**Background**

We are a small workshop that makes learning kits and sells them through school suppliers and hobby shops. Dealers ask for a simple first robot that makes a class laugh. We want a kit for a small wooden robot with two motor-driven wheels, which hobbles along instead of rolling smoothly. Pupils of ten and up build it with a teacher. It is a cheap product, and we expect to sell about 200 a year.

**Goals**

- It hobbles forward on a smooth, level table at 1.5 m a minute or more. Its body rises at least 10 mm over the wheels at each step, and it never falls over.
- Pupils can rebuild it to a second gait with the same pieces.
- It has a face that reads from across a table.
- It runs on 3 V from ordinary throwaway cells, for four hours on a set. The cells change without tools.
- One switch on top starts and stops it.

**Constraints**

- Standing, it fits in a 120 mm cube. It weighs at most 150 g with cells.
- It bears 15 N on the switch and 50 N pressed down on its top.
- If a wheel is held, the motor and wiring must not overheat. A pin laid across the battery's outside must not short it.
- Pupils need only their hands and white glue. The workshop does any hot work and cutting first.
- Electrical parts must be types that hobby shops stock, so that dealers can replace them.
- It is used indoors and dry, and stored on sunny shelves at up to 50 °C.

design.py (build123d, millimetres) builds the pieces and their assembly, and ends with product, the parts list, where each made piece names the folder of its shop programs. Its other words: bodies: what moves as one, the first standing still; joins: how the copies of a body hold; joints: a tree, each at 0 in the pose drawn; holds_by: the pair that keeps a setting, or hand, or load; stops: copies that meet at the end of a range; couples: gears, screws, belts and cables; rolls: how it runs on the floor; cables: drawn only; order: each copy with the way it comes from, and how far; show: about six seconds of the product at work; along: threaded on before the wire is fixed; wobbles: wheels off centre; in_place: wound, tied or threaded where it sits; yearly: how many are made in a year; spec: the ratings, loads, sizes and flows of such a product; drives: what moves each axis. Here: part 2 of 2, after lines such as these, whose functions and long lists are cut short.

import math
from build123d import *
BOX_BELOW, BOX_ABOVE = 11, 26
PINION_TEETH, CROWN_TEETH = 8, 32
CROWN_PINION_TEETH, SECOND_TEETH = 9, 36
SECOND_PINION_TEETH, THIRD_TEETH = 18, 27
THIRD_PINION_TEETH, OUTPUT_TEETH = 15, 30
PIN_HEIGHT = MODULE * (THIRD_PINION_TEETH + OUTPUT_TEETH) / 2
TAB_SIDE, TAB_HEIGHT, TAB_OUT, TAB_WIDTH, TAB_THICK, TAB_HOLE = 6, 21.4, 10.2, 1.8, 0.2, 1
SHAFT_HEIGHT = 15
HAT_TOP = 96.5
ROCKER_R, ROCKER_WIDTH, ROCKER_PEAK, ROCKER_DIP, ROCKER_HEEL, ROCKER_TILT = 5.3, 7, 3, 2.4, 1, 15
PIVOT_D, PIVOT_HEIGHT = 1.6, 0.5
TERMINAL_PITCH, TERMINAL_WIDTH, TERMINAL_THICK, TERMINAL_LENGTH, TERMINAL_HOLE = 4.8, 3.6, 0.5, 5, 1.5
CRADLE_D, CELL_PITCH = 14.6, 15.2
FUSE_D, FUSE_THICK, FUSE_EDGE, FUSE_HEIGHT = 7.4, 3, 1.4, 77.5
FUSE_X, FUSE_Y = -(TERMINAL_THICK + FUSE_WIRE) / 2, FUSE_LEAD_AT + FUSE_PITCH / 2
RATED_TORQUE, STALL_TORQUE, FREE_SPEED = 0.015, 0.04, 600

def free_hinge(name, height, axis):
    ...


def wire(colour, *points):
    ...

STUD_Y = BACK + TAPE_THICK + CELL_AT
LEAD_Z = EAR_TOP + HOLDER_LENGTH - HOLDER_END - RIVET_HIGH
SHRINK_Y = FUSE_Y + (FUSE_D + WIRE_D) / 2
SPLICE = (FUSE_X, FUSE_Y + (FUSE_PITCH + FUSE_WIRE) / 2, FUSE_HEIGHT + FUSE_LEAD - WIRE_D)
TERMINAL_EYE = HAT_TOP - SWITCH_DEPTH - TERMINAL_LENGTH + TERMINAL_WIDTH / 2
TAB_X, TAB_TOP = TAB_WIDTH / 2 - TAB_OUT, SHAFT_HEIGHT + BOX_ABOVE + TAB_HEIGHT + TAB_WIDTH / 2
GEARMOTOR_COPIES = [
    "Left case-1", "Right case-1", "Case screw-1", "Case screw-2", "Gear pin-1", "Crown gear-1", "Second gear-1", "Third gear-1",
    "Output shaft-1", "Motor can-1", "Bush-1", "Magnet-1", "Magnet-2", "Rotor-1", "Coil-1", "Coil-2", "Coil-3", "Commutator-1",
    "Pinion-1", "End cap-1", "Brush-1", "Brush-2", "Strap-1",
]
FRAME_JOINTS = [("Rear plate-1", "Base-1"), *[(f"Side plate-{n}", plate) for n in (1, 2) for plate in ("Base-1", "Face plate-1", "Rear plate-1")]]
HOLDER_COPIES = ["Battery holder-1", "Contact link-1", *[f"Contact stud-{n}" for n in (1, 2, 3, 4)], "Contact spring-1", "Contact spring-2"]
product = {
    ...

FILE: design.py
    "bodies": {
        "frame": ["Base-1"],
        "axle": ["Output shaft-1", "Extension-1", "Extension-2", "Disc-1", "Disc-2"],
        "third gear": ["Third gear-1"],
        "second gear": ["Second gear-1"],
        "crown gear": ["Crown gear-1"],
        "rotor": ["Rotor-1", "Coil-1", "Coil-2", "Coil-3", "Commutator-1", "Pinion-1"],
        "rocker": ["Rocker-1"],
    },
    "joins": [
        # The made pieces are only pressed together, over their crush nibs and ribs: dry, the hat lifts off and the plates pull apart
        *[[*pair, "press"] for pair in FRAME_JOINTS],
        ["Hat-1", "Face plate-1", "press"],
        ["Hat-1", "Rear plate-1", "press"],
        *[[f"Extension-{n}", other, "press"] for n in (1, 2) for other in ("Output shaft-1", f"Disc-{n}")],
        ["Pinion-1", "Rotor-1", "press"],
        ["Switch body-1", "Hat-1", "snap"],
        *[[f"Cell-{n}", "Battery holder-1", "snap"] for n in (1, 2)],
        ["Fuse lead-1", "Switch terminal-2", "solder"],
        # The sleeve, the tapes and the eyes bring their own adhesive
        ["Fuse sleeve-1", "Fuse-1", "glue"],
        *[[tape, other, "glue"] for tape in ("Foam tape-1", "Crossbar tape-1") for other in ("Rear plate-1", "Battery holder-1")],
        ["Small eye back-1", "Face plate-1", "glue"],
        ["Large eye back-1", "Face plate-1", "glue"],
    ],
    "joints": [
        free_hinge("axle", SHAFT_HEIGHT, [1, 0, 0]),
        free_hinge("third gear", SHAFT_HEIGHT + PIN_HEIGHT, [1, 0, 0]),
        free_hinge("second gear", SHAFT_HEIGHT, [1, 0, 0]),  # it idles on the output shaft, not in the frame
        free_hinge("crown gear", SHAFT_HEIGHT + PIN_HEIGHT, [1, 0, 0]),
        free_hinge("rotor", SHAFT_HEIGHT + BOX_ABOVE, [0, 0, 1]),
        # The switch's own spring, undrawn, snaps the rocker to either end: off as drawn, on at the other
        {**free_hinge("rocker", HAT_TOP + PIVOT_HEIGHT, [0, 1, 0]), "range": [0, 2 * ROCKER_TILT], "holds_by": ["Rocker-1", "Switch body-1"]},
    ],
    "stops": [{"joint": "rocker", "at": at, "between": ["Rocker-1", "Switch body-1"]} for at in (0, 2 * ROCKER_TILT)],
    # Listed from the output back; the power runs the other way, from the rotor
    "couples": [
        {"follows": "third gear", "drive": "axle", "ratio": -OUTPUT_TEETH / THIRD_PINION_TEETH, "between": ["Third gear-1", "Output shaft-1"]},
        {"follows": "second gear", "drive": "third gear", "ratio": -THIRD_TEETH / SECOND_PINION_TEETH, "between": ["Second gear-1", "Third gear-1"]},
        {"follows": "crown gear", "drive": "second gear", "ratio": -SECOND_TEETH / CROWN_PINION_TEETH, "between": ["Crown gear-1", "Second gear-1"]},
        {"follows": "rotor", "drive": "crown gear", "ratio": CROWN_TEETH / PINION_TEETH, "between": ["Pinion-1", "Crown gear-1"]},
    ],
    "drives": [{"joint": "axle", "by": ["Motor can-1", "Rotor-1"], "rated": RATED_TORQUE, "peak": STALL_TORQUE, "speed": FREE_SPEED}],
    # It doesn't roll steadily: for 206 degrees of each turn the discs lift it, tilt it back 18 degrees on the ring's rear edge and carry it
    # about 30 mm, the bare rims slipping; then it stands on the ring. With one extension pushed on half a turn round it limps
    "rolls": {"along": [0, -1, 0], "wheels": [["axle", "Disc-1"], ["axle", "Disc-2"]], "driven_by": "axle", "wobbles": True},
    # One rail: 3 V from two alkaline AA cells in series, in 24 AWG wire. It has no driver, brake or sensor. Walking takes 0.3 A rms
    # Holder's red lead - fuse - switch (3 A, the only stop) - red - motor's rear tab; motor's front tab - holder's black lead.
    # No wire crosses a joint. Their slack hangs behind the stem and the left eye, and lets the hat lift 30 mm without a pull on a tab.
    "cables": [
        wire("red", ((CELL_PITCH / 2 - 2.3, STUD_Y - 1.2, LEAD_Z), (-1, -0.55, 0)), ((-4, 18.8, LEAD_Z), (-1, -0.4, 0)),
             ((-7.8, 14, LEAD_Z), (-0.2, -1, 0)), ((-9, 9, 81.5), (-0.1, -0.15, -1)), ((-9.5, 8, 73.8), (0, -0.1, -1)), ((-5, 6.9, 69), (1, -0.25, 0)),
             ((FUSE_X, SHRINK_Y, FUSE_HEIGHT - FUSE_D / 2), (0, 0, 1)), ((FUSE_X, SHRINK_Y, FUSE_HEIGHT), (0, 0, 1)), (SPLICE, (0, -0.3, 1))),
        wire("red", ((-TERMINAL_PITCH - TERMINAL_THICK / 2, 0, TERMINAL_EYE), (-1, 0, 0.1)), ((-9.2, 0, 83.1), (-1, -0.1, -0.75)),
             ((-12.3, -1.5, 77), (-0.3, -0.35, -1)), ((-18, -4.5, 71), (-1, -0.35, 0)), ((-23, -5, 76), (0, 0.15, 1)), ((-18.5, -2.5, 81), (1, 0.6, 0)),
             ((-13.8, 1.5, 76), (0.3, 0.5, -1)), ((-11, 4.5, 68), (0.3, 0.35, -1)), ((TAB_X, TAB_SIDE, TAB_TOP), (0.3, 0.2, -1))),
        wire("black", ((-CELL_PITCH / 2 - 0.8, STUD_Y - 2.4, LEAD_Z), (-0.35, -1, 0)), ((-10.5, 15.4, LEAD_Z), (-0.35, -1, 0)),
             ((-13.5, 9, 84.5), (-0.5, -0.7, -0.6)), ((-16.5, 6.8, 79.5), (-0.6, -0.2, -0.8)), ((-23.5, 5.5, 73.5), (-0.6, -0.15, -0.8)),
             ((-23.3, 3.5, 67.5), (0.7, -0.4, -0.7)), ((-17.5, 0.5, 66), (1, -0.65, 0)), ((-13, -3, 65.8), (0.7, -0.6, -0.1)),
             ((TAB_X, -TAB_SIDE, TAB_TOP), (0.6, -0.4, -0.65))),
    ],
    "order": [
        # On the bench first: the gearbox's end lug is cut off flush; the switch is snapped into the hat; the holder's leads are shortened,
        # the five joints soldered, red to the motor's plus tab, and the sleeve shrunk; the motor is run to prove the loop and its direction
        {"group": "hat", "steps": [
            {"put": ["Hat-1"]},
            {"put": ["Switch body-1", "Rocker-1", "Switch terminal-1", "Switch terminal-2"], "from": [0, 0, 1], "travel": 20},
            {"put": ["Fuse-1", "Fuse lead-1", "Fuse lead-2"], "from": [0, 0, -1], "travel": 15},
            {"put": ["Fuse sleeve-1"], "in_place": "threaded"},  # on the red lead beforehand, then slid up over the joints and shrunk
        ]},
        {"group": "drive", "steps": [
            {"put": GEARMOTOR_COPIES},
            {"put": ["Side plate-1"], "from": [-1, 0, 0], "travel": 15},
            {"put": ["Side plate-2"], "from": [1, 0, 0], "travel": 15},
        ]},
        # Hat and holder lie to the left on their wires while the frame is pressed together
        {"put": ["Base-1"]},
        {"put": ["@drive"], "from": [0, 0, 1], "travel": 10},
        {"put": ["Rear plate-1", "Face plate-1"], "from": [0, 0, 1], "travel": 70},
        {"put": ["Foam tape-1", "Crossbar tape-1"], "from": [0, 1, 0], "travel": 10},
        {"put": HOLDER_COPIES, "from": [0, 1, 0], "travel": 10},
        {"put": ["@hat"], "from": [0, 0, 1], "travel": 30},
        # Each leg is pressed on with the shaft's far end supported, so that the gears take no thrust
        {"group": "left leg", "steps": [{"put": ["Extension-1"]}, {"put": ["Disc-1"], "from": [-1, 0, 0], "travel": 10}]},
        {"put": ["@left leg"], "from": [-1, 0, 0], "travel": 40},
        {"group": "right leg", "steps": [{"put": ["Extension-2"]}, {"put": ["Disc-2"], "from": [1, 0, 0], "travel": 10}]},
        {"put": ["@right leg"], "from": [1, 0, 0], "travel": 40},
        {"put": ["Small eye back-1", "Small pupil-1", "Small eye dome-1"], "from": [0, -1, 0], "travel": 15},
        {"put": ["Large eye back-1", "Large pupil-1", "Large eye dome-1"], "from": [0, -1, 0], "travel": 15},
        {"put": ["Cell-1", "Cell-2"], "from": [0, 1, 0], "travel": 25},
    ],
    "show": [
        {"move": {"rocker": 2 * ROCKER_TILT}, "seconds": 0.6},
        {"move": {"axle": 1080}, "seconds": 4.8, "steady": True},
        {"move": {"rocker": 0}, "seconds": 0.6},
    ],
    "spec": {
        "size": [109, 90, 101], "grams": 125, "volts": 3,
        "loads": [{"joint": "axle", "newton_metres": STALL_TORQUE}, {"on": "Rocker-1", "newtons": 15, "way": [0, 0, -1]},
                  {"on": "Hat-1", "newtons": 50, "way": [0, 0, -1]}],
    },
}
